**Kick-off: pneumatic hand rehabilitation glove, right hand, medium**

People recovering from a stroke need their weak hand opened and closed hundreds of times a day, and clinics can't spare a therapist for it. We'll make an air-driven glove for use at home and on the ward. We plan 30,000 a year, at a works cost of 40 euros without the pump.

**Hand**
- Length 166 to 185 mm, width 80 to 95 mm. Fingers are about 18 mm thick and 20 mm apart at the knuckles.
- Range from straight: fingers 70, 90 and 60° at the base, middle and end joints; thumb 50 and 70°.
- At each joint, at least 0.15 N·m to open right up to straight, and 0.25 N·m to close at half grip.
- It must close on a 65 mm tumbler of 0.15 kg and hold it. Some bare skin of each digit should touch the object.
- About 300 strokes a day for a year. A full stroke of the whole hand takes at most 5 s.

**Use**
- One helper gets it on to a clenched hand within two minutes.
- Any digit can be taken out of the exercise in seconds, without tools.
- One action lets the air out of the whole glove.
- No electrical parts on the hand, which sweats and gets wiped down.
- At most 200 g, including the line to a pump 1 m away.

**Supply**
- The existing pump unit has one outlet, which alternates between +150 and -80 kPa at 5 l/min. It limits its own pressure.
- The outlet is an 8.5 mm socket with a spring latch.

**Our shop**
We sew sports supports and mould small plastics. Our sewing needles come straight down, through work that lies open and flat. Sewing and hand assembly are our dearest hours.

---

**What the hand asks of the air**

A joint's centre lies in the middle of an 18 mm finger. With the drive on the back of the finger, its axis is 20.1 mm from that centre: 9.1 mm down to the fabric's face, 2 mm of fabric and 9 mm of finger. A right angle then needs 20.1 × π/2 = 31.6 mm of stroke. Opening with 0.15 N·m needs 7.5 N of pull, and closing with 0.25 N·m needs 12.4 N of push.

**1. One bellows drive that pushes and pulls**

Bellows lie on the backs of the digits. Pressure lengthens them. The finger can't lengthen, so it curls. Suction shortens them and opens the hand. Two alternatives lose:
- *Air to close, elastic to open.* The elastic takes at least 7.5 N from a push of 19.5 N. The remaining 12 N gives 0.24 N·m, which is too little.
- *Flat bladders.* They collapse under suction and can't pull. A second set in the palm would lie between the hand and the tumbler.

**2. A bellows for each joint, with a block on each bone**

One long bellows per finger would bow away between its ends. I use fourteen lengths, joined by nineteen blocks that are sewn to the fabric. The air passes through the blocks from one length to the next. The fabric takes the pull that balances the push, so the glove needs no hinges or frame.

**3. Bellows diameter**

- The crests are 16.5 mm across, which leaves 4 mm between neighbours at the closest knuckles. The roots are 10 mm.
- The mean diameter is 12.85 mm, or 130 mm². That pushes 19.5 N at 150 kPa and pulls 10.4 N at 80 kPa.
- A mean of 11 mm would pull 7.6 N. The folds' own spring, about 0.9 N, would bring that below the 7.5 N needed.

**4. Fold stroke and material**

- Each kind is blown with the bend of a half-closed hand, so its travel is split between stretching and squeezing.
- A fold closes at a pitch of 1.6 mm. The tightest case is the middle bellows, 32 mm long with 11 folds. Taking out its whole 40° leaves (32 - 14)/11 = 1.63 mm.
- The longest case is at most (27 + 31.6)/11 = 5.3 mm, out of about 7.9 mm of wall in each fold.
- The material is PVC in a soft grade alloyed with polyurethane, 90 Shore A. I estimate a peak strain of about 20% in use, so it must have no yield point. It also takes cement.
- Walls are 0.3 mm at the crest and 0.5 mm at the root.

**5. Twenty-eight necks that mustn't leak**

Clips would add 28 pieces and their fitting time, against the cost aim. Instead each 9.4 mm neck is cemented into a 9.7 mm socket, and the bond fills over the parting line. The shortest open seat has about 170 mm², so a thrust of 21 N puts 0.12 MPa on it. The shut neck at each tip has π × 9.4 × 3.7 = 109 mm², or 0.19 MPa. The price is that a worn bellows can't be changed.

**6. Blocks that a straight needle can sew**

- Every block stands on a foot about 0.9 mm thick and 18.5 mm wide. It reaches 2.5 mm past each side of the body, where the needle comes straight down.
- The bellows' axis is 9.5 mm above the foot's sole. With the foot drawn 0.4 mm into the fabric, the crests clear the fabric by 0.85 mm next to the blocks.
- PA6 takes both needle and cement.
- One anchor block serves all nine middle places. The inlet block adds a hose barb. The tip block is a 20° wedge that points the last bellows down toward the nail.

**7. One hose and five hand stopcocks**

Valves at the pump would need a line for each digit. Four more 1.2 m tubes, even at 6 × 4 mm, add about 90 g and bring the glove to about 250 g, even without its manifold and stopcocks. So one 7 × 4 mm hose runs to a manifold on the wrist, and a stopcock feeds each digit. The stopcocks are bought, rated for 3 bar and vacuum. They are three-way: a quarter turn shuts the digit off from the hose and opens it to the room through a 1.6 mm hole. A two-way stopcock would trap the air, so a digit taken out would stay springy, and pulling the plug wouldn't empty it. They turn at 50 N·mm, which is 4 N on the tip of a 24 mm handle. They need no wiring and cost less than powered valves.

Flow: the bellows total 482 mm as blown, and full travel of all joints is 351 mm. At most 833 mm × 130 mm² plus 15 cm³ of hose is 123 cm³. At 2.5 bar absolute that holds 308 cm³ of free air, or 3.7 s at 83 cm³/s. The manifold's narrowest bores, 2 mm, each feed only one finger.

**8. A wrap that opens for a clenched hand**

- The 2 mm neoprene wrap is open between the palm and the little finger's edge. A wrist flap and a palm strap close it on hook tape. The flap's half round of tape has about 8 cm².
- Each pocket begins beyond the block on the digit's first bone and has a slot across its palm side, so skin stays bare.
- Each pocket is a flat back and a palm side. The blocks are sewn to the open back before the palm side closes it. A finished tube would leave the needle no way in.

**Making**

- Bellows, six kinds: blow moulded. At 420,000 a year the moulds pay. Open necks lean at most 20°, so parallel knives trim them.
- Inlet, anchor and tip blocks: injection moulded in PA6, with 0.6° of draft. Pins or slides form the sockets.
- Manifold and hose plug: injection moulded in PP, with core pins for the bores.
- Pocket backs, palm sides, flap, strap and strap sleeve: die-cut flat.
- Wrap and the five strips over the knuckles: stretched over a last and trimmed, because they curve both ways.
- Bought: stopcocks, polyurethane tube, O-ring, hook tape, binding and thread.

**Assembly and service**

1. Bind the wrap's cuff; sew on the strips and pocket backs.
2. Sew on all nineteen blocks while the backs lie open.
3. Close the pockets with an overedge seam; add flap and strap.
4. Cement the necks; put each bellows into one block, squeeze it short and spring it into the next.
5. Push on the branch tubes, the stopcocks with their vented end toward the digit, the feed tubes and manifold, then the hose and its plug. Leave slack in the thumb's loop.
6. Test for leaks under pressure and suction.

Tubes, stopcocks, manifold and plug can be replaced. A failed bellows means a new glove.

**Check against the brief**

- **Volume, 30,000:** suits the moulds and cutting dies.
- **Hand sizes:** to be tested on hands at both limits.
- **Joint ranges:** to be tested. For an 18 mm finger the pitches stay within 1.63 to 5.3 mm. But at the straight end the middle bellows has only 0.4 mm to spare, so a thicker finger may stop short of straight. Ten folds instead of 11 would leave 2 mm, and the fist's other 50° would stretch them to a pitch of (32 + 17.5)/10 = 4.95 mm, still under 5.3 mm.
- **Opening, 0.15 N·m:** met by calculation. With the finger straight, 10.4 N less 0.9 N of fold spring gives 0.19 N·m.
- **Closing, 0.25 N·m at half grip:** to be tested. Against a finger that resists, the unguided bellows arch away. I expect about 0.3 N·m at half grip but only 0.1 N·m in the fist.
- **Tumbler:** to be tested. With friction of 0.3, the thumb must press with 2.5 N. On about 70 mm that is 0.18 N·m.
- **Bare skin:** to be tested. Every pocket has its slot, but the skin must reach the object through 2 mm of fabric.
- **A year of strokes:** to be tested. The folds' fatigue life is unknown, and full pressure against a finger held straight may strain them by 26%.
- **Stroke in 5 s:** 3.7 s by calculation; to be tested, since the pump may slow near its limits.
- **Fitting in two minutes:** to be tested.
- **Taking out a digit:** met with a quarter turn, which also lets the digit's air out. Only the folds' own spring is left.
- **Letting out all air in one action:** not yet met. Pulling the plug does it only with each stopcock turned fully to one of its stops. That empties the digits in the exercise, and those taken out already stand open to the room. A handle left halfway can still hold air in its digit. The stopcock needs a detent that lets it rest only at its stops, or ports that overlap; the model has neither.
- **No electrical parts:** met.
- **Sweat and wiping:** not shown. The wiping fluid has to be named, and the bellows, cement and tubes soaked in it and in sweat.
- **Mass, 200 g:** met by estimate, with 137 g for the glove and 33 g for the rest of the hose; to be weighed.
- **Pump 1 m away:** met with about 1.2 m of hose.
- **Outlet socket:** the 8.4 mm stem fits the 8.5 mm bore, which squeezes the 1.5 mm O-ring by 0.25 mm. The latch groove, 1.6 mm wide and 2 mm from the grip, must still be matched to the pump's latch.
- **Cost, 40 euros:** not costed. Parts, sewing and assembly hours must be priced before the moulds are ordered. The shared anchor block, cemented necks and hand stopcocks serve it.

One more need is missed: nothing but the finger itself stops most joints, so the first sessions need a therapist's eye. No patient should try it until each joint has a stop just past straight and one just past full curl, tested on hands at both size limits. Still to be worked out are the stops' form, their reach at each joint for both sizes, and how they hold the bellows' push of 19.5 N and pull of 10.4 N. The model doesn't have them yet.

design.py (build123d, millimetres) builds the pieces and their assembly, and ends with product, the parts list, where each made piece names the folder of its shop programs. Its other words: bodies: what moves as one, the first standing still; joins: how the copies of a body hold; joints: a tree, each at 0 in the pose drawn; stops: copies that meet at the end of a range; order: each copy with the way it comes from, and how far; show: about six seconds of the product at work; stands: false if it is held, hung or bolted down; mounted: what a wall, door or bench holds; slings: cloth or cord fast to two bodies; yearly: how many are made in a year; spec: the ratings, loads, sizes and flows of such a product; drives: what moves each axis; tools: tool points with their payload. Part 1 of 2:

FILE: design.py
"""Pneumatic hand rehabilitation glove, right hand, size M, half closed."""

import functools
import math

from build123d import *


# ---------------------------------------------------------------- sizes
# The hand's frame: x from the cuff to the fingers, y toward the thumb, z out of the back of the hand.
# A pose in it is (x, y, z, yaw, pitch, roll).
HAND_LIFT, HAND_HEIGHT = 26, 99.9

# Bellows, blown in a thermoplastic elastomer for boots and gaiters: soft PVC alloyed with polyurethane, 90 Shore A (25 MPa).
# It has no yield point, breaks at 350% of strain, and takes cement
CREST_D, ROOT_D = 16.5, 10
CREST_WALL, ROOT_WALL = 0.3, 0.5  # the wall thins as it is blown outward
CREST_R, ROOT_R = 0.75, 0.3  # a fold is hollow out to its crest, and closes to a pitch of 1.6
# A neck is hardly blown up, so it keeps the parison's section: 1.7 to 2.4 thick, with an air way of 4.8 or more. It is drawn thinner
NECK_D, NECK_LENGTH, NECK_WALL, NECK_LEAN = 9.4, 7.9, 0.4, 20  # NECK_LEAN: the most that an open neck leans to its knife
TIP_NECK_LENGTH = 5.5  # the shut neck, which stands through a tip block's socket
# Length, bend and folds as worn. Here each kind is blown with its bend,
# from a parison that is laid along it, and is free of stress in the half closed hand
BELLOWS = {"Short bellows": (27, 22, 11), "Knuckle bellows": (33, 13, 11), "Middle bellows": (32, 40, 11),
           "Tip bellows": (43, 57, 14), "Long tip bellows": (49, 62, 16), "Short tip bellows": (33, 50, 12)}
TIPS = ("Tip bellows", "Long tip bellows", "Short tip bellows")

# Blocks, of a nylon that takes both the needle and cement
BLOCK_LENGTH, BLOCK_WIDTH, BLOCK_HEIGHT, BLOCK_EDGE = 16.5, 13.5, 18, 1.2
BLOCK_WALL, BLOCK_PLATE, WINDOW_CORNER, TUBE_HOLE_D = 1.5, 1.3, 0.8, 8.1
AXIS_HEIGHT = 9.5
TIP_LENGTH, TIP_ROOF, TIP_NOSE, TIP_WEDGE = 14, 9, 2, 20
TIP_SOCKET_LENGTH = 4  # from the entry wall's outer face
FOOT_WIDTH, FOOT_THICKNESS, FOOT_CORNER = 18.5, 0.9, 1.5  # the needle comes straight down through the foot, on both sides of the block
CEMENT = 0.15  # the bond line round a neck at its socket's mouth
SOCKET_D, SOCKET_BORE, SOCKET_WEB = 11.6, NECK_D + 2 * CEMENT, 1
SOCKET_RIB_D, SOCKET_RIB, SOCKET_RIB_PITCH = 12.3, 1.5, 2.9
SOCKET_RIBS = [SOCKET_RIB_PITCH * k for k in (1.5, 0.5, -0.5, -1.5)]
SOCKET_FLOOR, INLET_SHOULDER = 0.2, -0.8  # the two faces of the wall between an inlet block's socket and its barb
DRAFT, LEAD_IN = 0.6, 0.3

# Air fittings. The tubes are polyurethane of 85 Shore A (20 MPa), which grips a barb with 0.7 MPa and swells 2% at full pressure.
BARB_D, BARB_CREST_D, BARB_NOSE_D, BARB_LENGTH, BARB_CONE = 4.4, 5.2, 3.9, 7, 3  # for tube of 4 mm bore
AIR_BORE = 2.4
TUBE_BORE, TUBE_D, HOSE_D = 4, 6, 7
MANIFOLD_D, MANIFOLD_LENGTH, BRANCH_PITCH, BRANCH_STUB, COLLAR_D, COLLAR_WIDTH = 5, 33, 7.5, 4.5, 6.6, 1.6
BRANCHES = [BRANCH_PITCH * k for k in (1.5, 0.5, -0.5, -1.5)]
PLUG_GRIP_D, PLUG_GRIP, PLUG_STEM_D, PLUG_STEM, PLUG_BORE = 10, 7, 8.4, 11, 4  # for the pump unit's 8.5 mm socket
PLUG_STEP, LATCH_AT, LATCH_WIDTH, LATCH_D = 2, 2, 1.6, 7  # the groove that the socket's latch drops into
RING_BORE, RING_CORD, RING_GROOVE, RING_AT = 6, 1.5, 2, 7  # O-ring 6 x 1.5

# Stopcocks, bought: the three-way kind for 4 mm air line, with a greased plug that is tight in its barrel
BARREL_D, BARREL_BORE, BARREL_HEIGHT, RIM_D, RIM_WIDTH = 9.6, 6.5, 11, 10.4, 0.8
STEM_D, END_PLAY = 6.54, 0.1  # it turns at about 50 N mm, which is 4 N on a wing's tip
VENT_D = 1.6  # the way out to the room for the air of a digit that is shut off
COLLAR_UNDER_D, COLLAR_UNDER, STEM_END = 8.6, 1.4, 8
HUB_D, HUB_HOLLOW_D, HUB_HOLLOW, HANDLE_TOP = 9.6, 5, 5, 11.5
HANDLE_LENGTH, WING_DEPTH, WING_ROOT, WING_TIP, WING_BLEND = 24, 3.5, 4.4, 3.6, 3
VALVE_TURN, LUG_ANGLE, LUG_DEPTH = 90, 30, 2.3
LUGS = [side - LUG_ANGLE / 2 for side in (90, 270)]

# Each digit: the pose of its inlet block, then each bellows with the turn of its bend and the twist of the next block
CHAINS = {
    "index": ((78.5, 25.5, 29, 15, -2, -41), [("Knuckle bellows", -42, 24), ("Short bellows", -15, 1), ("Tip bellows", 6, -2)]),
    "middle": ((89.5, -1, 36, 1, -12, 6), [("Knuckle bellows", 14, -6), ("Middle bellows", -29, 0), ("Long tip bellows", -7, 12)]),
    "ring": ((87.5, -21.5, 35.5, -2, -10, 20), [("Knuckle bellows", -13, -13), ("Middle bellows", -27, -7), ("Tip bellows", -7, 11)]),
    "little": ((69.5, -43, 24, -4, -10, 39), [("Short bellows", -52, -17), ("Short bellows", -49, -23), ("Short tip bellows", -13, 8)]),
    "thumb": ((72.5, 50, -6.5, 12, 24, -94), [("Short bellows", 89, 16), ("Tip bellows", 18, 1)]),
}
DIGITS = list(CHAINS)
FINGERS = DIGITS[:4]
VALVES = {"index": (40.5, 9.5, 35, 30, 1, -9), "middle": (38, -7, 31, 3, -8, 4), "ring": (41.5, -22.5, 31, -7, -1, 19),
          "little": (41, -36, 20.5, -21, 3, 27), "thumb": (46.5, 51, 0.5, -13, 7, -92)}
MANIFOLD = (-1, -16.5, 27, 3, -1, 12)
THUMB_LOOP = [(0, 22, 33), (2, 42, 23), (14, 52, 10)]
HOSE_BEND = [(-1.5, -60.5, 16)]
HOSE_PLUG = (-11, -86, 6, -116, 25, 0)  # the hose is about 1.2 m long and is drawn short

# Fabric: neoprene with a jersey face, looped on the black pieces
FABRIC, TAPE, HOOKS, SINK = 2, 0.8, 1.4, 0.4  # SINK: how far its stitches draw a block into the fabric
SEAM_X, BINDING_WIDTH = 98, 6
WRAP_CUT = (0, -46, 0, 0, 0, -26)  # the plane of the wrap's open side
# Seams. The straight stitches of the blocks' feet and of the bindings in the palm sink into the fabric, and are not drawn
THREAD, THREAD_SINK, ZIGZAG_WIDTH, ZIGZAG_PITCH = 0.5, 0.15, 4, 4
OVEREDGE_D, OVEREDGE_WAIST, OVEREDGE_PITCH, OVEREDGE_OUT, OVEREDGE_LIFT = 2.6, 1.8, 2, 0.2, 1.2
SEAM_SINK = 0.8  # how far the overedge draws a palm side's edge into its back
# The overedge runs on along the panel's free edges: the way that each strip's edge looks, and the x at which it comes free
EDGINGS = {"index": ((0, 0, -1), 30), "middle": ((0, 1, 0), 50), "ring": ((0, -1, 0), 32), "little": ((0, 0, -1), 8), "thumb": ((1, -1, -1), -16)}
PANEL_SEAM, CUFF_SEAM = (0, 11.6), (1, 12.5)  # from and to, in points of a row of the last
# The last that the wrap and the back panel are shaped on. Each row is a section's control polygon (y, z),
# from the little finger's edge over the back to the thumb and round the palm.
ROW_PITCH = 16
LAST_ROWS = [
    [(-27, 3), (-23, 10), (-19, 13), (-13, 17), (-6, 17), (1, 18), (8, 18), (15, 16), (21, 12), (24, 10), (26, 5), (24, 3), (25, -9), (14, -18), (-2, -20), (-21, -14)],
    [(-31, 4), (-28, 10), (-23, 13), (-17, 17), (-9, 18), (-1, 19), (7, 18), (15, 17), (22, 12), (25, 10), (26, 6), (28, 1), (25, -10), (18, -20), (-4, -19), (-26, -15)],
    [(-35, 4), (-32, 10), (-26, 12), (-20, 17), (-11, 19), (-3, 19), (6, 19), (15, 17), (22, 13), (26, 10), (26, 7), (34, -2), (25, -10), (22, -22), (-6, -19), (-31, -15)],
    [(-40, 5), (-35, 10), (-28, 12), (-21, 18), (-13, 20), (-4, 19), (5, 20), (13, 17), (21, 14), (25, 9), (27, 6), (36, -3), (22, -4), (21, -21), (-6, -20), (-35, -15)],
    [(-44, 5), (-36, 11), (-29, 14), (-19, 19), (-13, 21), (-4, 20), (5, 21), (12, 17), (20, 14), (25, 6), (31, 4), (38, -5), (24, -5), (19, -17), (-5, -21), (-40, -14)],
    [(-49, 5), (-36, 13), (-31, 18), (-15, 21), (-11, 21), (-2, 21), (8, 23), (14, 19), (22, 14), (28, 2), (37, 3), (37, -7), (32, -17), (20, -19), (-3, -23), (-44, -13)],
    [(-53, 5), (-38, 17), (-32, 19), (-13, 25), (-9, 21), (-1, 23), (11, 25), (18, 22), (26, 13), (35, -3), (42, -1), (39, -11), (41, -30), (22, -31), (-3, -29), (-49, -12)],
    [(-57, 5), (-40, 18), (-31, 17), (-16, 30), (-9, 25), (0, 27), (13, 25), (21, 22), (30, 12), (39, -6), (43, -9), (44, -20), (49, -46), (23, -43), (-3, -32), (-53, -11)],
    [(-61, 5), (-45, 14), (-37, 16), (-24, 29), (-11, 28), (5, 29), (16, 22), (29, 19), (39, 13), (30, -12), (48, -18), (48, -33), (55, -65), (25, -55), (-4, -32), (-57, -11)],
    [(-65, 6), (-48, 7), (-42, 7), (-33, 28), (-15, 28), (10, 31), (20, 22), (32, 19), (45, 12), (11, -17), (51, -32), (44, -47), (40, -72), (23, -64), (-6, -31), (-57, -17)],
    [(-67, 5), (-52, 3), (-43, 2), (-38, 25), (-17, 28), (12, 33), (22, 19), (32, 19), (47, 10), (0, -19), (42, -51), (45, -62), (38, -80), (22, -73), (-7, -30), (-60, -20)],
    [(-67, -1), (-54, 0), (-43, 5), (-37, 20), (-17, 21), (9, 31), (22, 16), (30, 15), (47, 8), (-3, -19), (38, -60), (42, -70), (35, -84), (22, -79), (-7, -30), (-63, -23)],
    [(-66, -7), (-55, -2), (-42, 8), (-32, 15), (-16, 16), (5, 25), (21, 15), (28, 11), (46, 7), (-3, -19), (37, -65), (41, -74), (33, -85), (22, -84), (-7, -31), (-64, -27)],
]
STRIPS = {"index": (16, 60, 6), "middle": (-11, 16, 5), "ring": (-35, -11, 5), "little": (-70, -35, 5)}  # y from, y to, lowest z
THUMB_STRIP = (46, 32, 14)  # length, half width, depth
# Of each pocket: width, height at the mouth, height under the tip block, where its mouth lies between two blocks, and its palm side's roll
POCKETS = {"index": (22, 22, 14, 0.5, 2), "middle": (22, 22, 14, 0.5, -7), "ring": (22, 21, 14, 0.5, -8),
           "little": (21, 20, 14, 0.5, -4), "thumb": (25, 24, 15, 0.18, 2)}
BACK_RADII = (25, 40)  # a pocket's back bends over the middle joint and over the end joint
NAIL_BEND = (11, 45, 9)  # then down over the fingertip: distance from the tip block's middle, angle, inside radius
BAND_WIDTH, SLOT_WIDTH, SLOT_ANGLE = 10, 5.5, 130  # the lens-shaped slot across the palm side leaves a band at the mouth

# Pieces that are die-cut flat and laid round the hand. A bend is (x where its middle crosses y = 0, skew, angle, inside radius).
FLAP_AT, FLAP_TAPER = (2, -32.3, 9), 14
FLAP_SIDE, FLAP_END, FLAP_END_D = 96, (64, 18), 56
FLAP_BENDS = [(29, 0, 90, 17), (77, 0, 24, 24)]
FLAP_HOOKS_D = 46  # a half round of 8.3 cm2 under the flap's end, which holds 40 to 65 N
STRAP_WIDTH, STRAP_LENGTH, STRAP_START, STRAP_HEADING, STRAP_LIFT = 20, 214, (5, 13), 40, 1.8
STRAP_BENDS = [(129, 49, 76, 8), (166, -13, 113, 7)]
TAB_HOOKS, TAB_SEAM_INSET = (28, 15, 6), 1.5  # length, width, distance from the end
STRAP_SEAM = (24, 40, 15)  # the box stitch at the strap's root: middle, length, width
SLEEVE_AT, SLEEVE_LENGTH, SLEEVE_FABRIC, SLEEVE_GAP, SLEEVE_SEAM_WIDTH = 86, 46, 1, 0.4, 6
SLEEVE_SPAN = STRAP_WIDTH + 1

# Joints: name, range from the straight digit, speed. The wearer may also spread the digits; here each keeps its plane
FINGER_JOINTS = [("base", 70, 30), ("middle", 90, 40), ("end", 60, 30)]
THUMB_JOINTS = [("base", 50, 25), ("end", 70, 30)]
FLEXION_PLANES = {"index": (-2, -9), "middle": (-5, -7), "ring": (-6, -10), "little": (-12, -13)}  # yaw, roll
# The glove has no pins. With no hand drawn, each hinge lies in the piece that flexes, at the underside of its bellows.
# As worn the pivot is the wearer's knuckle, and the folds' stroke and the torques are both sized on that lever
HINGE_DROP = 7.5
KNUCKLE_LEVER = AXIS_HEIGHT - SINK + FABRIC + 9  # from a bellows' axis to the middle of a finger 18 thick
PRESSURE_BAR, SUCTION_BAR = 1.5, 0.8
PISTON_AREA = math.pi / 4 * ((CREST_D - CREST_WALL + ROOT_D - ROOT_WALL) / 2) ** 2
# From the straight hand to the fist, the folds' pitch stays between 1.65 and 5.1, of 7.9 of wall. In the fist at full pressure, the hardest
# worked root carries 3 MPa of hoop stress, and the fold's peak strain is 17% (6.8 MPa; 20% on the outside of the bend). Full pressure
# against a finger that stays straight gives up to 26%. The stretched fold collapses at 135 kPa, 1.7 times the suction.
# That bellows still pushes 15 N in the fist, and each pulls 9.5 N or more when straight. The bellows have no guides,
# so against a finger that resists they arch away from it, and then give about 0.3 N m half closed and 0.1 in the fist.
FOLD_STRETCHED, FOLD_SQUEEZED = 2.1, 0.7  # N/mm of one fold, on its way to the longest and to the shortest pitch
BLOCK_THRUST = 21  # N on a chain's end blocks: the air's full push, and the spring of the squeezed folds

MIN3 = (Align.MIN,) * 3


# ---------------------------------------------------------------- places
def pose(x, y, z, yaw, pitch, roll):
    return Pos(x, y, z) * Rot(0, 0, yaw) * Rot(0, pitch, 0) * Rot(roll, 0, 0)


def spot(place, x=0, y=0, z=0):
    return (place * Pos(x, y, z)).position


def way(place, x=0, y=0, z=0):
    return spot(place, x, y, z) - place.position


HAND = Plane((0, 0, HAND_HEIGHT), x_dir=Vector(1, 0, 0).rotate(Axis.Y, -HAND_LIFT), z_dir=(0, -1, 0)).location


def along(kind, s):
    """The place s along a bellows' axis from its first fold. The necks run on straight."""
    length, bend, _ = BELLOWS[kind]
    radius, bent = length / math.radians(bend), min(max(s, 0), length)
    return Rot(0, -min(bend / 2, NECK_LEAN), 0) * Pos(0, 0, -radius) * Rot(0, bend * bent / length, 0) * Pos(s - bent, 0, radius)


@functools.cache
def chain(digit):
    """The places of a digit's blocks, and of the bellows between them. The tip block's is on its entry wall."""
    start, lengths = CHAINS[digit]
    blocks, bellows = [pose(*start)], []
    for kind, turn, twist in lengths:
        bellows.append(blocks[-1] * Pos(BLOCK_LENGTH / 2, 0, 0) * Rot(turn, 0, 0) * along(kind, 0).inverse())
        end = bellows[-1] * along(kind, BELLOWS[kind][0]) * Rot(twist - turn, 0, 0)
        blocks.append(end if kind in TIPS else end * Pos(BLOCK_LENGTH / 2, 0, 0))
    return blocks, bellows


TIP_SOLE = Pos(0, 0, -AXIS_HEIGHT) * Rot(0, -TIP_WEDGE, 0) * Pos(TIP_LENGTH / 2, 0, 0)


@functools.cache
def soles(digit):
    """The fabric's face under the middle of each block."""
    *blocks, tip = chain(digit)[0]
    return [place * Pos(0, 0, SINK) for place in (*(b * Pos(0, 0, -AXIS_HEIGHT) for b in blocks), tip * TIP_SOLE)]


# ---------------------------------------------------------------- bellows
def round_turn(centre, radius, slope, steps):
    """Points (along the axis, radius) round a crest, or round a root if the radius is negative, in steps to the flank on each side."""
    turns = [(math.pi / 2 - slope) * k / steps for k in range(-steps, steps + 1)]
    return [(abs(radius) * math.sin(turn), centre + radius * math.cos(turn)) for turn in turns]


def fold_outline(kind, inside, steps=1):
    """The points round a root and round a crest, on the outer or the inner skin."""
    length, _, folds = BELLOWS[kind]
    half, crest, root = length / folds / 2, CREST_D / 2 - CREST_R, ROOT_D / 2 + ROOT_R
    crest_r, root_r = CREST_R - CREST_WALL * inside, ROOT_R + ROOT_WALL * inside
    slope = math.atan2(half, crest - root) - math.asin((crest_r + root_r) / math.hypot(half, crest - root))
    return round_turn(root, -root_r, slope, steps), round_turn(crest, crest_r, slope, steps)


def fold_section(kind, steps=20):
    """mm3 of plastic in each mm of the folds' length, which is the section that the parison must bring."""
    half, volumes = BELLOWS[kind][0] / BELLOWS[kind][2] / 2, []
    for inside in (False, True):
        root, crest = fold_outline(kind, inside, steps)
        line = [*root[steps:], *((half + x, r) for x, r in crest[:steps + 1])]
        volumes.append(sum(math.pi / 3 * (x1 - x0) * (r0 * r0 + r0 * r1 + r1 * r1) for (x0, r0), (x1, r1) in zip(line, line[1:])))
    return (volumes[0] - volumes[1]) / half


def bellows_skin(kind, inside, past):
    """The outer or inner skin of a bellows as a solid, with its open necks longer by past."""
    length, _, folds = BELLOWS[kind]
    wall, outlines = NECK_WALL * inside, fold_outline(kind, inside)
    neck = NECK_D / 2 - wall
    shoulder = [(wall, neck), (wall + ROOT_R, ROOT_D / 2 + ROOT_R)]
    # Each turn of the outline is one ring, or three round a radius, as (place along the axis, shift, radius)
    turns = [[(-NECK_LENGTH - past, 0, neck)], *([(0, x, r)] for x, r in shoulder)]
    turns += [[(length * k / folds / 2, x, r) for x, r in outlines[k % 2]] for k in range(1, 2 * folds)]
    turns += [[(length, -x, r)] for x, r in shoulder[::-1]]
    turns.append([(length + (TIP_NECK_LENGTH - NECK_WALL * inside if kind in TIPS else NECK_LENGTH + past), 0, neck)])
    faces, ends = [], []
    for side in (0, 180):
        rings = [[along(kind, s) * Rot(side, 0, 0) * Edge.make_three_point_arc((x, r, 0), (x, 0, r), (x, -r, 0)) for s, x, r in turn] for turn in turns]
        faces += [Face.make_surface_from_curves(a[-1], b[0]) for a, b in zip(rings, rings[1:])]
        faces += [Face.revolve(Edge.make_three_point_arc(*(ring @ 0 for ring in turn)), 180, Axis(turn[0].arc_center, turn[0].normal()))
                  for turn in rings if len(turn) > 1]
        ends.append((rings[0][0], rings[-1][0]))
    return Solid(Shell([*faces, *(Face(Wire(halves)) for halves in zip(*ends))]))


def bellows_length(kind):
    """Two parallel knives trim the necks. A tip bellows is blown with its far end shut."""
    ends = [spot(along(kind, s), z=-NECK_D / 2).X for s in (-NECK_LENGTH, BELLOWS[kind][0] + NECK_LENGTH)]
    with BuildPart() as part:
        add(bellows_skin(kind, False, 3))
        add(bellows_skin(kind, True, 4), mode=Mode.SUBTRACT)
        split(bisect_by=Plane.YZ.offset(ends[0]), keep=Keep.TOP)
        if kind not in TIPS:
            split(bisect_by=Plane.YZ.offset(ends[1]), keep=Keep.BOTTOM)
    return part.part


def make_short_bellows():
    return bellows_length("Short bellows")


def make_knuckle_bellows():
    return bellows_length("Knuckle bellows")


def make_middle_bellows():
    return bellows_length("Middle bellows")


def make_tip_bellows():
    return bellows_length("Tip bellows")


def make_long_tip_bellows():
    return bellows_length("Long tip bellows")


def make_short_tip_bellows():
    return bellows_length("Short tip bellows")


# ---------------------------------------------------------------- blocks
BLOCK_MIDDLE, SLOPE = BLOCK_HEIGHT / 2 - AXIS_HEIGHT, math.tan(math.radians(DRAFT))


def turned(profile, axis=Axis.X):
    """A solid of revolution from points (along the axis, radius)."""
    with BuildPart() as part:
        with BuildSketch(Plane(axis.position, x_dir=axis.direction, z_dir=(0, 1, 0) if abs(axis.direction.Y) < 0.5 else (0, 0, 1))):
            with BuildLine():
                Polyline(*profile, close=True)
            make_face()
        revolve(axis=axis)
    return part.part


def wall_hole(d):
    """A hole through an end wall whose outer face is x = 0, with a lead-in."""
    r = d / 2
    return turned([(-1, 0), (-1, r + LEAD_IN), (0, r + LEAD_IN), (LEAD_IN, r), (BLOCK_WALL + 0.5, r), (BLOCK_WALL + 0.5, 0)])


def block_window(reach):
    with BuildPart() as part:
        with BuildSketch(Plane.XZ):
            with Locations((0, BLOCK_MIDDLE)):
                RectangleRounded(BLOCK_LENGTH - 2 * BLOCK_WALL, BLOCK_HEIGHT - 2 * BLOCK_PLATE, WINDOW_CORNER)
        extrude(amount=reach, both=True, taper=-DRAFT)
    return part.part


def socket_bore(floor, past=1):
    """The room for a neck, from outside the front wall in to x = floor."""
    r, face = SOCKET_BORE / 2, BLOCK_LENGTH / 2
    mouth = face - LEAD_IN
    return turned([(floor, 0), (floor, r - SLOPE * (mouth - floor)), (mouth, r), (face, r + LEAD_IN), (face + past, r + LEAD_IN), (face + past, 0)])


def block_frame(start):
    """A frame on a sewing foot, open at both sides. A web from sole to roof braces it, and carries a ribbed socket from x = start to the front wall."""
    with BuildPart() as part:
        with BuildSketch(Plane.YZ) as section:
            with Locations((0, BLOCK_MIDDLE)):
                Rectangle(BLOCK_WIDTH, BLOCK_HEIGHT)
            fillet(section.vertices().group_by(Axis.Y)[-1], BLOCK_EDGE)
        extrude(amount=BLOCK_LENGTH / 2, both=True, taper=DRAFT)
        add(block_window(BLOCK_WIDTH), mode=Mode.SUBTRACT)
        with BuildSketch(Plane.YZ):
            with Locations((0, FOOT_THICKNESS / 2 - AXIS_HEIGHT)):
                Rectangle(FOOT_WIDTH, FOOT_THICKNESS)
        extrude(amount=BLOCK_LENGTH / 2, both=True, taper=DRAFT)
        fillet([e for e in part.edges().filter_by(Axis.Z, tolerance=2) if abs(e.center().Y) > BLOCK_WIDTH / 2 + 1 and abs(e.center().X) > 1], FOOT_CORNER)
        with BuildSketch(Plane.YZ.offset(start)):
            Circle(SOCKET_D / 2)
            with Locations((0, BLOCK_MIDDLE)):
                Rectangle(SOCKET_WEB, BLOCK_HEIGHT - BLOCK_PLATE)
        extrude(amount=(BLOCK_LENGTH - BLOCK_WALL) / 2 - start)
        with Locations(*[(x, 0, 0) for x in SOCKET_RIBS if x > start]):
            Cylinder(SOCKET_RIB_D / 2, SOCKET_RIB, rotation=(0, 90, 0))
    return part.part


def anchor_bores():
    return [socket_bore(0), Rot(0, 0, 180) * socket_bore(0)]


def make_anchor_block():
    """The block between two bellows. Its socket takes a neck from each end, and the air passes through."""
    with BuildPart() as part:
        add(block_frame((BLOCK_WALL - BLOCK_LENGTH) / 2))
        add(anchor_bores(), mode=Mode.SUBTRACT)
    return part.part


def inlet_bores():
    """The socket; then the tube's hole in the rear wall, and the barb's bore."""
    return [socket_bore(SOCKET_FLOOR), Pos(-BLOCK_LENGTH / 2, 0, 0) * wall_hole(TUBE_HOLE_D), core(AIR_BORE, SOCKET_FLOOR, -BLOCK_LENGTH / 2 - 1)]


def make_inlet_block():
    """The first block of a digit. The branch tube passes its rear wall, on to a barb behind the socket."""
    socket, hole, bore = inlet_bores()
    with BuildPart() as part:
        add(block_frame(INLET_SHOULDER))
        add([socket, hole], mode=Mode.SUBTRACT)
        add(turned([(INLET_SHOULDER - BARB_LENGTH, 0), *flipped(barb(-INLET_SHOULDER)), (INLET_SHOULDER, 0)]))
        add(bore, mode=Mode.SUBTRACT)
    return part.part


def tip_bore(past=1):
    """The room for the shut neck, through the entry wall and its socket."""
    return Pos(BLOCK_LENGTH / 2, 0, 0) * Rot(0, 0, 180) * socket_bore(BLOCK_LENGTH / 2 - TIP_NECK_LENGTH, past)


def make_tip_block():
    """A wedge on a sewing foot, so that the last bellows dives toward the nail. A socket behind the entry wall takes the shut neck."""
    roof, rise = BLOCK_HEIGHT - AXIS_HEIGHT, TIP_LENGTH * math.tan(math.radians(TIP_WEDGE))
    with BuildPart() as part:
        with BuildSketch(Plane.XZ) as side:
            Polygon((0, -AXIS_HEIGHT), (TIP_LENGTH, rise - AXIS_HEIGHT), (TIP_LENGTH, TIP_NOSE), (TIP_ROOF, roof), (0, roof), align=None)
            sharp = side.sketch_local
            fillet(side.vertices(), WINDOW_CORNER)
        extrude(amount=BLOCK_WIDTH / 2, both=True, taper=DRAFT)
        with BuildSketch(Plane.XZ) as window:
            add(sharp)
            offset(amount=-BLOCK_WALL, kind=Kind.INTERSECTION)
            fillet(window.vertices(), WINDOW_CORNER)
        extrude(amount=BLOCK_WIDTH, both=True, taper=-DRAFT, mode=Mode.SUBTRACT)
        with BuildSketch(Plane(TIP_SOLE * Rot(90, 0, 0))):
            Rectangle(TIP_LENGTH - BLOCK_WALL, FOOT_THICKNESS + 0.1, align=(Align.CENTER, Align.MIN))
        extrude(amount=FOOT_WIDTH / 2, both=True, taper=DRAFT)
        with BuildSketch(Plane.YZ.offset(BLOCK_WALL / 2)):
            Circle(SOCKET_D / 2)
        extrude(amount=TIP_SOCKET_LENGTH - BLOCK_WALL / 2)
        add(tip_bore(), mode=Mode.SUBTRACT)
    return part.part


# ---------------------------------------------------------------- air fittings
def barb(start):
    """The outline of a hose barb from its shoulder outward."""
    crest, end = start + BARB_LENGTH - BARB_CONE, start + BARB_LENGTH
    return [(start, BARB_D / 2), (crest - 0.1, BARB_D / 2), (crest, BARB_CREST_D / 2), (end, BARB_NOSE_D / 2)]


def flipped(profile):
    return [(-s, r) for s, r in profile[::-1]]


def core(d, start, end, axis=Axis.X):
    """A tapered bore, d across at start."""
    return turned([(start, 0), (start, d / 2), (end, d / 2 + SLOPE * abs(end - start)), (end, 0)], axis)


def manifold_cores(reach):
    """The main bore's two halves, then the four branch bores."""
    return [*(core(AIR_BORE - 0.2, 0, side * reach, Axis.Y) for side in (1, -1)),
            *(Pos(0, y, 0) * core(AIR_BORE - 0.4, 0, reach) for y in BRANCHES)]


def make_manifold():
    """A comb: the hose comes in at one end, the thumb's tube leaves the other, and four branches feed the fingers."""
    half, r = MANIFOLD_LENGTH / 2, MANIFOLD_D / 2
    arm = [(COLLAR_WIDTH / 2, COLLAR_D / 2), (COLLAR_WIDTH / 2, r), (half - 1, r), (half - 1, COLLAR_D / 2), (half, COLLAR_D / 2), *barb(half)]
    branch = [(0, BARB_D / 2), (BRANCH_STUB - 1, BARB_D / 2), (BRANCH_STUB - 1, TUBE_D / 2), (BRANCH_STUB, TUBE_D / 2), *barb(BRANCH_STUB)]
    with BuildPart() as part:
        add(turned([(-arm[-1][0], 0), *flipped(arm), *arm, (arm[-1][0], 0)], Axis.Y))
        with Locations(*[(0, y, 0) for y in BRANCHES]):
            add(turned([(0, 0), *branch, (branch[-1][0], 0)]))
        add(manifold_cores(half + BARB_LENGTH + 1), mode=Mode.SUBTRACT)
    return part.part


def make_hose_plug():
    ring, end, r = PLUG_GRIP + RING_AT, PLUG_GRIP + PLUG_STEM, PLUG_STEM_D / 2
    groove = [(ring - RING_GROOVE / 2, r), (ring - RING_GROOVE / 2, RING_BORE / 2), (ring + RING_GROOVE / 2, RING_BORE / 2), (ring + RING_GROOVE / 2, r)]
    near, far = PLUG_GRIP + LATCH_AT, PLUG_GRIP + LATCH_AT + LATCH_WIDTH
    latch = [(near - 0.7, r), (near, LATCH_D / 2), (far, LATCH_D / 2), (far, r)]
    grip = [(0, PLUG_GRIP_D / 2), (1.5, PLUG_GRIP_D / 2), (2.5, r - 0.5), (PLUG_GRIP - 2.5, r - 0.5), (PLUG_GRIP - 1.5, PLUG_GRIP_D / 2), (PLUG_GRIP, PLUG_GRIP_D / 2)]
    with BuildPart() as part:
        add(turned([(-BARB_LENGTH, 0), *flipped(barb(0)), *grip, (PLUG_GRIP, r), *latch, *groove, (end - 0.8, r), (end, r - 0.8), (end, 0)]))
        add([core(PLUG_BORE, PLUG_STEP, end + 1), core(AIR_BORE, PLUG_STEP, -BARB_LENGTH - 1)], mode=Mode.SUBTRACT)
    return part.part


def make_o_ring():
    with BuildPart() as part:
        Torus((RING_BORE + RING_CORD) / 2, RING_CORD / 2)
    return part.part


# ---------------------------------------------------------------- stopcock
VALVE_SHOULDER = RIM_D / 2


def sector(start, angle, radius, low, high):
    """A slice about z between two heights."""
    return Pos(0, 0, low) * Rot(0, 0, start) * Solid.make_cylinder(radius, high - low, angle=angle)


def make_stopcock_body():
    """A barrel with two rims and two barbs, and a vent in its side. Two notches in its top stop the plug open and shut."""
    top, arm = BARREL_HEIGHT / 2, barb(VALVE_SHOULDER)
    with BuildPart() as part:
        Cylinder(BARREL_D / 2, BARREL_HEIGHT)
        with Locations((0, 0, RIM_WIDTH / 2 - top), (0, 0, top - LUG_DEPTH - RIM_WIDTH / 2)):
            Cylinder(RIM_D / 2, RIM_WIDTH)
        add(turned([(-arm[-1][0], 0), *flipped(arm), *arm, (arm[-1][0], 0)]))
        Cylinder(BARREL_BORE / 2, BARREL_HEIGHT, mode=Mode.SUBTRACT)
        Cylinder(AIR_BORE / 2, 2 * arm[-1][0], rotation=(0, 90, 0), mode=Mode.SUBTRACT)
        add(core(VENT_D, 0, BARREL_D, Axis.Y), mode=Mode.SUBTRACT)
        add([sector(start, VALVE_TURN + LUG_ANGLE, BARREL_D, top - LUG_DEPTH, top + 1) for start in LUGS], mode=Mode.SUBTRACT)
    return part.part


def make_stopcock_plug():
    """Open with the wings along the tube. With them across it, the side bore joins the digit to the barrel's vent.
    Two lugs under the hub meet the ends of the barrel's notches, and a collar keeps it in."""
    seat, r, wing = BARREL_HEIGHT / 2 + END_PLAY, STEM_D / 2, HANDLE_TOP - WING_DEPTH
    with BuildPart() as part:
        with BuildSketch(Plane.XY.offset(wing)) as plan:
            tip = HANDLE_LENGTH / 2
            Polygon((-tip, -WING_TIP / 2), (0, -WING_ROOT / 2), (tip, -WING_TIP / 2), (tip, WING_TIP / 2), (0, WING_ROOT / 2), (-tip, WING_TIP / 2), align=None)
            Circle(HUB_D / 2)
            fillet([v for v in plan.vertices() if abs(v.X) < HUB_D and abs(v.Y) > 1], WING_BLEND)
            fillet([v for v in plan.vertices() if abs(v.X) > tip - 0.1], WING_TIP / 3)
        extrude(amount=WING_DEPTH, taper=1)
        fillet(part.faces().sort_by(Axis.Z)[-1].edges(), 0.6)
        under, collar, hub = -seat - COLLAR_UNDER, COLLAR_UNDER_D / 2, HUB_D / 2 - 0.1
        add(turned([(-STEM_END, 0), (-STEM_END, r - LEAD_IN), (under, r), (under, collar), (-seat, collar), (-seat, r),
                    (seat, r), (seat, hub), (wing, hub), (wing, 0)], Axis.Z))
        add([sector(start, LUG_ANGLE, hub - 0.05, seat - LUG_DEPTH, seat) for start in LUGS])
        with Locations((0, 0, HANDLE_TOP)):
            Hole(HUB_HOLLOW_D / 2, HUB_HOLLOW)
        Cylinder(AIR_BORE / 2, BARREL_D, rotation=(0, 90, 0), mode=Mode.SUBTRACT)
        add(core(VENT_D, 0, -BARREL_D, Axis.Y), mode=Mode.SUBTRACT)
    return part.part


# ---------------------------------------------------------------- tubes
def planes_along(path, count):
    """Planes square to a path at even steps, without twist."""
    planes = [Plane(path @ 0, z_dir=path % 0)]
    for k in range(1, count + 1):
        ahead, across = path % (k / count), planes[-1].x_dir
        planes.append(Plane(path @ (k / count), x_dir=across - ahead * across.dot(ahead), z_dir=ahead))
    return planes


def tube(start, end, d, through=()):
    """Tube from one barb's shoulder to another's; each place has its x along the barb. The barbs swell its ends."""
    a, b = spot(start, BARB_LENGTH), spot(end, BARB_LENGTH)
    if through:
        bend = Edge.make_spline([a, *map(Vector, through), b], [way(start, 1), way(end, -1)], scale=False)
    else:
        bend = Edge.make_bezier(a, *(spot(place, BARB_LENGTH + (b - a).length / 3) for place in (start, end)), b)
    path = Wire([Edge.make_line(start.position, a), bend, Edge.make_line(b, end.position)])
    count = round(path.length / 2)
    rings = []
    for k, plane in enumerate(planes_along(path, count)):
        off = min(max((min(k, count - k) * path.length / count - BARB_LENGTH + 1) / 6, 0), 1)
        rings.append((plane, 1 - off * off * (3 - 2 * off)))
    with BuildPart() as part:
        add(Solid.make_loft([Wire.make_circle(d / 2 + 0.35 * swell, plane) for plane, swell in rings]))
        bore = [(rings[0][0].offset(-2), 1), *rings, (rings[-1][0].offset(2), 1)]
        add(Solid.make_loft([Wire.make_circle(TUBE_BORE / 2 + 0.17 * swell, plane) for plane, swell in bore]), mode=Mode.SUBTRACT)
    return part.part


BACK = Rot(0, 0, 180)


def manifold_barb(digit):
    """The shoulder of a digit's outlet, or of the inlet if no digit is named."""
    if digit in FINGERS:
        return pose(*MANIFOLD) * Pos(BRANCH_STUB, BRANCHES[FINGERS.index(digit)], 0)
    return pose(*MANIFOLD) * Rot(0, 0, 90 if digit else -90) * Pos(MANIFOLD_LENGTH / 2, 0, 0)


def valve_barb(digit, side):
    return pose(*VALVES[digit]) * Rot(0, 0, 90 - 90 * side) * Pos(VALVE_SHOULDER, 0, 0)


def make_feed_tube(digit):
    thumb = digit == "thumb"
    return tube(manifold_barb(digit), valve_barb(digit, -1), HOSE_D if thumb else TUBE_D, THUMB_LOOP if thumb else ())


def make_branch_tube(digit):
    return tube(valve_barb(digit, 1), chain(digit)[0][0] * Pos(INLET_SHOULDER, 0, 0) * BACK, HOSE_D if digit == "thumb" else TUBE_D)


def make_supply_hose():
    return tube(manifold_barb(None), pose(*HOSE_PLUG) * BACK, HOSE_D, HOSE_BEND)


# ---------------------------------------------------------------- fabric shaped on a last
def spline_weights(t):
    return (1 - t) ** 3 / 6, (3 * t**3 - 6 * t * t + 4) / 6, (3 * t + 3 * t * t - 3 * t**3 + 1) / 6, t**3 / 6


def last_face(x, turn):
    """A point of the hand's last; turn counts the points of a row."""
    row, first, y, z = math.floor(x / ROW_PITCH), math.floor(turn), 0, 0
    for i, a in enumerate(spline_weights(x / ROW_PITCH - row), row - 1):
        points = LAST_ROWS[min(max(i + 1, 0), len(LAST_ROWS) - 1)]
        for j, b in enumerate(spline_weights(turn - first), first - 1):
            y, z = y + a * b * points[j % len(points)][0], z + a * b * points[j % len(points)][1]
    return Vector(x, y, z)


def last_point(x, turn, lift):
    """The point that lies lift over the last."""
    normal = (last_face(x + 2, turn) - last_face(x - 2, turn)).cross(last_face(x, turn + 0.2) - last_face(x, turn - 0.2))
    return last_face(x, turn) + normal.normalized() * lift


def lofted(sections):
    """A smooth solid through closed rows of points, with flat ends."""
    wires = [Wire([Edge.make_spline(points, periodic=True, parameters=list(range(len(points) + 1)))]) for points in sections]
    return Solid.make_loft(wires)


@functools.cache
def hand_last(lift, start, end):
    """The last from x = start to end, grown by lift."""
    count, sections = round((end - start) / 5), []
    for k in range(count + 1):
        x, points = start + (end - start) * k / count, []
        for j in range(3 * len(LAST_ROWS[0])):
            turn, at = j / 3 - 2, x
            for _ in range(3):
                at -= last_point(at, turn, lift).X - x
            points.append(Vector(x, *tuple(last_point(at, turn, lift))[1:]))
        sections.append(points)
    return lofted(sections)


def covering(inner, outer, frame, low, high):
    """Fabric stretched over a last and trimmed along the faces of a box, in the box's frame."""
    with BuildPart() as part:
        with Locations(low):
            Box(*(b - a for a, b in zip(low, high)), align=MIN3)
        add(frame.inverse() * outer, mode=Mode.INTERSECT)
        add(frame.inverse() * inner, mode=Mode.SUBTRACT)
    return part.part


def wrap_last(lift):
    return hand_last(lift, -5, SEAM_X + 5)


def make_wrap():
    """The black wrap round wrist and hand. It is open between the palm and the little finger's edge."""
    return covering(wrap_last(0), wrap_last(FABRIC), pose(*WRAP_CUT), (0, -50, 0), (SEAM_X, 150, 100))


def make_wrap_binding():
    """Elastic tape along the cuff and the wrap's edge in the palm."""
    with BuildPart() as part:
        add(covering(wrap_last(FABRIC), wrap_last(FABRIC + TAPE), pose(*WRAP_CUT), (0, -50, 0), (SEAM_X, 150, 100)))
        with Locations((BINDING_WIDTH, -60, BINDING_WIDTH / 2)):
            Box(SEAM_X, 220, 110, align=MIN3, mode=Mode.SUBTRACT)
        with Locations((BINDING_WIDTH, -60, -1)):
            Box(SEAM_X, 90, 110, align=MIN3, mode=Mode.SUBTRACT)
    return part.part


@functools.cache
def mouth(digit):
    """The place on the back of a digit, between two blocks, where its pocket begins."""
    a, b = soles(digit)[1:3]
    span, share = (b.position - a.position).length, POCKETS[digit][3]
    curve = Edge.make_bezier(a.position, spot(a, span / 3), spot(b, -span / 3), b.position)
    ahead, up = curve % share, way(b, z=1)
    return Plane(curve @ share, x_dir=ahead, z_dir=up - ahead * up.dot(ahead)).location


def strip_end(digit):
    """The plane on which a strip meets its pocket's back. A finger's lies square to the hand's length."""
    place, sole = mouth(digit), soles(digit)[1]
    return sole * Pos((place.position - sole.position).dot(way(sole, 1)), 0, 0) if digit == "thumb" else Pos(place.position)


def strip_last(digit, inset):
    if digit == "thumb":
        return hand_last(-inset, 55, 140)
    return hand_last(FABRIC - inset, SEAM_X - 5, 168)


def strip_place(digit):
    return strip_end(digit) if digit == "thumb" else Pos(SEAM_X, 0, 0)


@functools.cache
def make_strip(digit):
    """A digit's share of the blue back panel."""
    if digit == "thumb":
        length, width, depth = THUMB_STRIP
        low, high = (-length, -width, -depth), (0, width, depth)
    else:
        y0, y1, z0 = STRIPS[digit]
        low, high = (0, y0, z0), (strip_end(digit).position.X - SEAM_X, y1, 50)
    return covering(strip_last(digit, FABRIC), strip_last(digit, 0), strip_place(digit), low, high)


# ---------------------------------------------------------------- fabric cut flat and laid round the hand
def allowance(angle, radius, thickness):
    return math.radians(abs(angle)) * (radius + thickness / 2)


def bend_start(bend, thickness):
    """The place in the flat where a bend begins, with y along its line."""
    x, skew, angle, radius = bend
    return Pos(x, 0, 0) * Rot(0, 0, skew) * Pos(-allowance(angle, radius, thickness) / 2, 0, 0)


def bent(bend, thickness, share=1):
    """What a share of a bend does to the flat beyond it. It turns down, round the flat's underside."""
    _, _, angle, radius = bend
    start = bend_start(bend, thickness)
    return start * Pos(0, 0, -radius) * Rot(0, angle * share, 0) * Pos(-share * allowance(angle, radius, thickness), 0, radius) * start.inverse()


def laid(bends, x, y, thickness=FABRIC):
    """The place that a point of the flat's underside comes to."""
    place = Location()
    for bend in bends:
        share = spot(bend_start(bend, thickness).inverse(), x, y).X / allowance(*bend[2:], thickness)
        place *= bent(bend, thickness, min(max(share, 0), 1))
    return place * Pos(x, y, 0)


def folded(flat, bends, low=0, high=FABRIC, thickness=FABRIC):
    """The layer from low to high of a convex flat, after its bends."""
    far, steps, place, rest, solids = 400, 24, Location(), flat, []
    for bend in (*bends, None):
        start = bend and bend_start(bend, thickness)
        plain = rest & start * Pos(-far / 2, 0, 0) * Face.make_rect(far, far) if bend else rest
        if plain and plain.faces():
            solids.append(place * Pos(0, 0, low) * Solid.extrude(plain.faces()[0], (0, 0, high - low)))
        if not bend:
            break
        width, wires = allowance(*bend[2:], thickness), []
        for share in (math.sin(math.pi / 2 * k / steps) ** 2 for k in range(steps + 1)):
            line = flat & start * Edge.make_line((width * share, -far), (width * share, far))
            if line and line.edges():
                a, b = (Vector(v) for v in sorted(line.edges()[0].vertices(), key=lambda v: v.Y))
                corners = [a + (0, 0, low), b + (0, 0, low), b + (0, 0, high), a + (0, 0, high)]
                wires.append(place * bent(bend, thickness, share) * Wire.make_polygon(corners))
        if len(wires) > 1:
            solids.append(Solid.make_loft(wires))
        place, rest = place * bent(bend, thickness), flat & start * Pos(width + far / 2, 0, 0) * Face.make_rect(far, far)
        if not rest:
            break
        rest = rest.faces()[0]
    with BuildPart() as part:
        add(solids[0].fuse(*solids[1:], glue=True, tol=1e-4))
    return part.part


def back_place(digit):
    """The flat of a pocket's back starts under the mouth, with its x toward the tip."""
    return mouth(digit) * Pos(0, 0, -FABRIC)


@functools.cache
def back_layout(digit):
    """The bends that lay a back under the foot of each of its blocks and over the fingertip; and the blocks' places in the flat."""
    place, bends, feet, seats = back_place(digit), [], [], soles(digit)[2:]
    for sole, radius in zip(seats, BACK_RADII[-len(seats):]):
        under = sole * Pos(0, 0, -FABRIC)
        seat = place.inverse() * under
        normal = way(seat, z=1)
        skew, angle = math.atan2(normal.Y, normal.X), math.acos(normal.Z)
        start = normal.dot(seat.position) / math.sin(angle) - radius * math.tan(angle / 2)
        middle = start + allowance(math.degrees(angle), radius, FABRIC) / 2
        bends.append((middle / math.cos(skew), math.degrees(skew), math.degrees(angle), radius))
        place *= bent(bends[-1], FABRIC)
        feet.append(place.inverse() * under)
    nail, ahead = spot(feet[-1], NAIL_BEND[0]), way(feet[-1], 1)
    return [*bends, (nail.dot(ahead) / ahead.X, math.degrees(math.atan2(ahead.Y, ahead.X)), *NAIL_BEND[1:])], feet


def on_back(digit, at):
    """The place that a point of the back's flat comes to."""
    return back_place(digit) * laid(back_layout(digit)[0], at.X, at.Y)


@functools.cache
def trough(digit):
    """The axis that a pocket's palm side is rolled round, from under the mouth toward the tip. Its z points to the back."""
    width, height, tip_height, _, roll = POCKETS[digit]
    first, tip = mouth(digit), soles(digit)[-1]
    across = way(first * Rot(roll, 0, 0), z=1).cross(tip.position - first.position).normalized()
    near, far = (place.position - way(place, 1).cross(across).normalized() * depth for place, depth in ((first, height), (tip, tip_height)))
    return Plane(near, x_dir=far - near, z_dir=(far - near).cross(across)).location * Pos(0, 0, width / 2)


@functools.cache
def seam_line(digit, inset=0):
    """Points of the back's flat, up one side and down the other, where the palm side meets it, inset from its face."""
    tip, edge = back_layout(digit)[1][-1], Vector(0, 0, 1).cross(way(back_place(digit).inverse() * strip_end(digit), 1)).normalized()
    side = [(tip.position * k / 8, edge * (1 - k / 8) + way(tip, y=k / 8)) for k in range(8)]
    rays = [*side, *((tip.position, way(tip * Rot(0, 0, -turn), y=1)) for turn in range(0, 181, 18)), *((at, -out) for at, out in side[::-1])]
    points = []
    for at, out in rays:
        step = out * POCKETS[digit][0]
        while step.length > 0.005:
            step /= 2
            _, y, z = (trough(digit).inverse() * on_back(digit, at + step)).position
            if math.hypot(y, min(z, 0)) < POCKETS[digit][0] / 2 - inset:
                at += step
        points.append(Vector(at.X, at.Y))
    return points


def back_flat(digit):
    with BuildSketch() as flat:
        with BuildLine():
            edge = Spline(*seam_line(digit)[::-1])
            Line(edge @ 1, edge @ 0)
        make_face()
    return flat.face()


def make_back(digit):
    """A flat tongue that carries the digit's outer blocks. It lies open while they are sewn on."""
    return folded(back_flat(digit), back_layout(digit)[0])


def pocket_bend(digit):
    return 0, 0, 180, POCKETS[digit][0] / 2 - FABRIC


def pocket_place(digit):
    """The flat of a pocket's palm side. Its x runs round the digit from the middle, and its y toward the tip."""
    bend = pocket_bend(digit)
    return trough(digit) * Plane((0, 0, 0), x_dir=(0, 0, -1), z_dir=(0, -1, 0)).location * Pos(allowance(*bend[2:], FABRIC) / 2, 0, bend[3])


def slot_rows(digit):
    """The slot in the flat, as (x, near edge, far edge)."""
    half, middle = allowance(SLOT_ANGLE, pocket_bend(digit)[3], FABRIC) / 2, BAND_WIDTH + SLOT_WIDTH / 2
    turns = [math.radians(turn) for turn in range(-75, 76, 15)]
    return [(half * math.sin(turn), *(middle + side * SLOT_WIDTH / 2 * math.cos(turn) for side in (-1, 1))) for turn in turns]


def pocket_flat(digit):
    """Its long edge is the back's seam, unrolled. The two match within a few per cent, which the fabric's stretch takes up."""
    radius, points = pocket_bend(digit)[3] + FABRIC / 2, []
    for at in seam_line(digit, FABRIC / 2):
        x, y, z = spot(trough(digit).inverse() * on_back(digit, at), z=SEAM_SINK)
        points.append((math.copysign(radius * math.atan2(abs(y), max(-z, 0)) + max(z, 0), y), x))
    with BuildSketch() as flat:
        with BuildLine():
            Spline(*points)
            ThreePointArc(points[-1], (0, 0), points[0])
        make_face()
    return flat.face()


def make_pocket(digit):
    """The palm side: one flat piece with a slot, laid round the digit and closed on to the back by the overedge seam."""
    bends = [pocket_bend(digit)]
    slot = [Wire.make_polygon([spot(laid(bends, x, y), z=z) for y, z in ((near, -1), (far, -1), (far, FABRIC + 1), (near, FABRIC + 1))])
            for x, near, far in slot_rows(digit)]
    with BuildPart() as part:
        add(folded(pocket_flat(digit), bends))
        add(Solid.make_loft(slot), mode=Mode.SUBTRACT)
    return part.part


FLAP_PLACE = Pos(*FLAP_AT) * Rot(0, 0, -FLAP_TAPER) * Plane((0, 0, 0), x_dir=(0, 0, -1), z_dir=(0, -1, 0)).location


def flap_flat():
    """A straight edge, sewn to the wrap, and two tangents to a round end."""
    centre, r, ends = Vector(FLAP_END), FLAP_END_D / 2, []
    for corner, side in ((Vector(0, 0), 1), (Vector(0, FLAP_SIDE), -1)):
        turn = math.degrees(math.acos(r / (corner - centre).length))
        ends.append(centre + (corner - centre).normalized().rotate(Axis.Z, side * turn) * r)
    with BuildSketch() as flat:
        with BuildLine():
            Polyline(ends[1], (0, FLAP_SIDE), (0, 0), ends[0])
            ThreePointArc(ends[0], centre + (r, 0), ends[1])
        make_face()
    return flat.face()


def make_flap():
    """It closes the wrist, and hooks on to the wrap's palm side."""
    return folded(flap_flat(), FLAP_BENDS)

def make_flap_binding():
    edge = Wire([e for e in flap_flat().edges() if e.center().X > 1])
    margin, wires = BINDING_WIDTH / edge.length, []
    for k in range(61):
        t = margin + (1 - 2 * margin) * k / 60
        point, inward = edge @ t, Vector(0, 0, 1).cross(edge % t)
        inward *= math.copysign(BINDING_WIDTH, inward.dot(Vector(FLAP_END) - point))
        rim, inner = (laid(FLAP_BENDS, p.X, p.Y) for p in (point, point + inward))
        wires.append(Wire.make_polygon([spot(rim, z=FABRIC), spot(inner, z=FABRIC), spot(inner, z=FABRIC + TAPE), spot(rim, z=FABRIC + TAPE)]))
    with BuildPart() as part:
        add(Solid.make_loft(wires))
    return part.part


def make_flap_hooks():
    with BuildSketch() as flat:
        with Locations(FLAP_END):
            Circle(FLAP_HOOKS_D / 2)
            Rectangle(FLAP_HOOKS_D, FLAP_HOOKS_D - 2, align=(Align.MIN, Align.CENTER), mode=Mode.INTERSECT)
    return folded(flat.face(), FLAP_BENDS, -HOOKS, 0)


STRAP_PLACE = FLAP_PLACE * Pos(*STRAP_START, FABRIC) * Rot(0, 0, STRAP_HEADING)


def strap_bends():
    """The first follows the flap round the edge of the hand; the others lead through the thumb's web to the back."""
    _, _, angle, radius = FLAP_BENDS[0]
    middle = bend_start(FLAP_BENDS[0], FABRIC).position.X + STRAP_LIFT + allowance(angle, radius + FABRIC, FABRIC) / 2
    return [((middle - STRAP_START[0]) / math.cos(math.radians(STRAP_HEADING)), -STRAP_HEADING, angle, radius + FABRIC), *STRAP_BENDS]


def strap_flat():
    with BuildSketch() as flat:
        Rectangle(STRAP_LENGTH - STRAP_WIDTH / 2, STRAP_WIDTH, align=(Align.MIN, Align.CENTER))
        with Locations((STRAP_LENGTH - STRAP_WIDTH / 2, 0)):
            Circle(STRAP_WIDTH / 2)
    return flat.face()


def make_strap():
    return folded(strap_flat(), strap_bends())


TAB_PLACE = STRAP_PLACE * laid(strap_bends(), STRAP_LENGTH - TAB_HOOKS[2] - TAB_HOOKS[0] / 2, 0)
SLEEVE_PLACE = STRAP_PLACE * laid(strap_bends(), SLEEVE_AT, 0)


def make_tab_hooks():
    with BuildPart() as part:
        with BuildSketch():
            RectangleRounded(*TAB_HOOKS[:2], 2)
        extrude(amount=-HOOKS)
    return part.part


def make_sleeve():
    """A pad folded round the strap where it crosses the palm; its edges meet on the outside."""
    with BuildPart() as part:
        with BuildSketch(Plane.YZ):
            with Locations((0, FABRIC / 2)):
                SlotCenterToCenter(SLEEVE_SPAN, FABRIC + 2 * SLEEVE_FABRIC)
                SlotCenterToCenter(SLEEVE_SPAN, FABRIC, mode=Mode.SUBTRACT)
                Rectangle(SLEEVE_GAP, FABRIC + SLEEVE_FABRIC, align=(Align.CENTER, Align.MIN), mode=Mode.SUBTRACT)
        extrude(amount=SLEEVE_LENGTH / 2, both=True)
    return part.part


# ---------------------------------------------------------------- seams
def zigzag(places, width=ZIGZAG_WIDTH):
    """Thread that swings from side to side through places on the fabric's face, whose x runs along the seam."""
    section = [(0, y * THREAD, z - THREAD_SINK) for y, z in ((-1, 0), (1, 0), (1, THREAD), (-1, THREAD))]
    with BuildPart() as part:
        add(Solid.make_loft([place * Pos(0, (-1) ** k * width / 2, 0) * Wire.make_polygon(section) for k, place in enumerate(places)], ruled=True))
    return part.part


def last_seam(x, lift, start, end):
    """A zigzag across the hand at x, lift over the last."""
    turns = [start + (end - start) * k / 60 for k in range(61)]
    line = Edge.make_spline([last_point(x, turn, lift) for turn in turns])
    count, places = round(2 * line.length / ZIGZAG_PITCH), []
    for k in range(count + 1):
        at, ahead = line @ (k / count), line % (k / count)
        turn = min(turns, key=lambda t: (last_face(x, t) - at).length)
        up = last_point(x, turn, 1) - last_face(x, turn)
        places.append(Plane(at, x_dir=ahead, z_dir=up - ahead * up.dot(ahead)).location)
    return zigzag(places)


def make_panel_seam():
    """It joins the blue panel to the wrap."""
    return last_seam(SEAM_X, FABRIC, *PANEL_SEAM)


def make_cuff_seam():
    """It holds the binding round the cuff."""
    return last_seam(BINDING_WIDTH - ZIGZAG_WIDTH / 2 - THREAD, FABRIC + TAPE, *CUFF_SEAM)


def make_sleeve_seam():
    """The zigzag across the sleeve's two edges."""
    count = round(2 * (SLEEVE_LENGTH - ZIGZAG_PITCH) / ZIGZAG_PITCH)
    return zigzag([Pos((k - count / 2) * ZIGZAG_PITCH / 2, 0, FABRIC + SLEEVE_FABRIC) for k in range(count + 1)], SLEEVE_SEAM_WIDTH)


def make_flap_seam():
    """The zigzag along the straight edge of the flap's hook tape."""
    count = round(2 * (FLAP_HOOKS_D - BINDING_WIDTH) / ZIGZAG_PITCH)
    line = laid(FLAP_BENDS, FLAP_END[0] + ZIGZAG_WIDTH / 2, FLAP_END[1]) * Rot(0, 0, 90)
    return zigzag([line * Pos((k - count / 2) * ZIGZAG_PITCH / 2, 0, FABRIC) for k in range(count + 1)], ZIGZAG_WIDTH / 2)


def make_tab_seam():
    """The box stitch that holds the tab's hook tape."""
    length, width = (size - 2 * TAB_SEAM_INSET for size in TAB_HOOKS[:2])
    with BuildPart() as part:
        with BuildSketch(Plane.XY.offset(FABRIC - THREAD_SINK)):
            Rectangle(length, width)
            Rectangle(length - 2 * THREAD, width - 2 * THREAD, mode=Mode.SUBTRACT)
        extrude(amount=THREAD)
    return part.part


def make_strap_seam():
    """The box stitch that holds the strap's root, round the edge of the hand."""
    line = (Pos(STRAP_SEAM[0], 0) * RectangleRounded(*STRAP_SEAM[1:], TAB_SEAM_INSET)).wire()
    count, bends, places = round(line.length), strap_bends(), []
    for k in range(count):
        at, ahead = line @ (k / count), line % (k / count)
        places.append(laid(bends, at.X, at.Y) * Plane((0, 0, FABRIC), x_dir=ahead).location)
    return zigzag(places, 0)


def overedge_along(line):
    """Thread wound over an edge, with a ridge for each stitch."""
    planes = planes_along(line, 2 * round(line.length / OVEREDGE_PITCH))
    with BuildPart() as part:
        add(Solid.make_loft([Wire.make_circle((OVEREDGE_D if k % 2 else OVEREDGE_WAIST) / 2, plane) for k, plane in enumerate(planes)], ruled=True))
    return part.part


def make_overedge(digit):
    """The seam that closes a pocket: up one side of the digit, round its tip and down the other."""
    return overedge_along(Edge.make_spline([spot(on_back(digit, at), z=OVEREDGE_LIFT) for at in seam_line(digit, -OVEREDGE_OUT)]))


def make_edging(digit):
    """The same stitch along the free edge of a digit's strip."""
    side, start = EDGINGS[digit]
    rims = make_strip(digit).faces().filter_by(GeomType.PLANE).sort_by(Axis((0, 0, 0), side))[-1].edges().sort_by(SortBy.LENGTH)[-2:]
    points = [(rims[0] @ (k / 40) + rims[1].closest_points(rims[0] @ (k / 40))[0]) / 2 for k in range(41)]
    return overedge_along(Edge.make_spline([at + Vector(side).normalized() * OVEREDGE_OUT for at in points if at.X > start]))


# ---------------------------------------------------------------- assembly
SPANS = [(digit, k) for digit in DIGITS for k in range(len(CHAINS[digit][1]))]
ANCHORS = [(digit, k) for digit, k in SPANS if k]


def of_kind(kind):
    return [(digit, k) for digit, k in SPANS if CHAINS[digit][1][k][0] == kind]


def bellows_copies(kind, piece):
    return [HAND * chain(digit)[1][k] * piece for digit, k in of_kind(kind)]


if __name__ == "__main__":
    inlet_block, anchor_block, tip_block = make_inlet_block(), make_anchor_block(), make_tip_block()
    stopcock_body, stopcock_plug = make_stopcock_body(), make_stopcock_plug()
    assembly = Compound(children=[
        HAND * pose(*WRAP_CUT) * make_wrap(),  # Wrap-1
        HAND * pose(*WRAP_CUT) * make_wrap_binding(),  # Wrap binding-1
        HAND * make_cuff_seam(),  # Cuff seam-1
        HAND * make_panel_seam(),  # Panel seam-1
        HAND * FLAP_PLACE * make_flap(),  # Flap-1
        HAND * FLAP_PLACE * make_flap_binding(),  # Flap binding-1
        HAND * FLAP_PLACE * make_flap_hooks(),  # Flap hooks-1
        HAND * FLAP_PLACE * make_flap_seam(),  # Flap seam-1
        HAND * STRAP_PLACE * make_strap(),  # Strap-1
        HAND * STRAP_PLACE * make_strap_seam(),  # Strap seam-1
        HAND * SLEEVE_PLACE * make_sleeve(),  # Strap sleeve-1
        HAND * SLEEVE_PLACE * make_sleeve_seam(),  # Sleeve seam-1
        HAND * TAB_PLACE * make_tab_hooks(),  # Tab hooks-1
        HAND * TAB_PLACE * make_tab_seam(),  # Tab seam-1
        HAND * strip_place("index") * make_strip("index"),  # Index strip-1
        HAND * back_place("index") * make_back("index"),  # Index back-1
        HAND * pocket_place("index") * make_pocket("index"),  # Index pocket-1
        HAND * make_overedge("index"),  # Index overedge-1
        HAND * strip_place("index") * make_edging("index"),  # Index edging-1
        HAND * strip_place("middle") * make_strip("middle"),  # Middle strip-1
        HAND * back_place("middle") * make_back("middle"),  # Middle back-1
        HAND * pocket_place("middle") * make_pocket("middle"),  # Middle pocket-1
        HAND * make_overedge("middle"),  # Middle overedge-1
        HAND * strip_place("middle") * make_edging("middle"),  # Middle edging-1
        HAND * strip_place("ring") * make_strip("ring"),  # Ring strip-1
        HAND * back_place("ring") * make_back("ring"),  # Ring back-1
        HAND * pocket_place("ring") * make_pocket("ring"),  # Ring pocket-1
        HAND * make_overedge("ring"),  # Ring overedge-1
        HAND * strip_place("ring") * make_edging("ring"),  # Ring edging-1
        HAND * strip_place("little") * make_strip("little"),  # Little strip-1
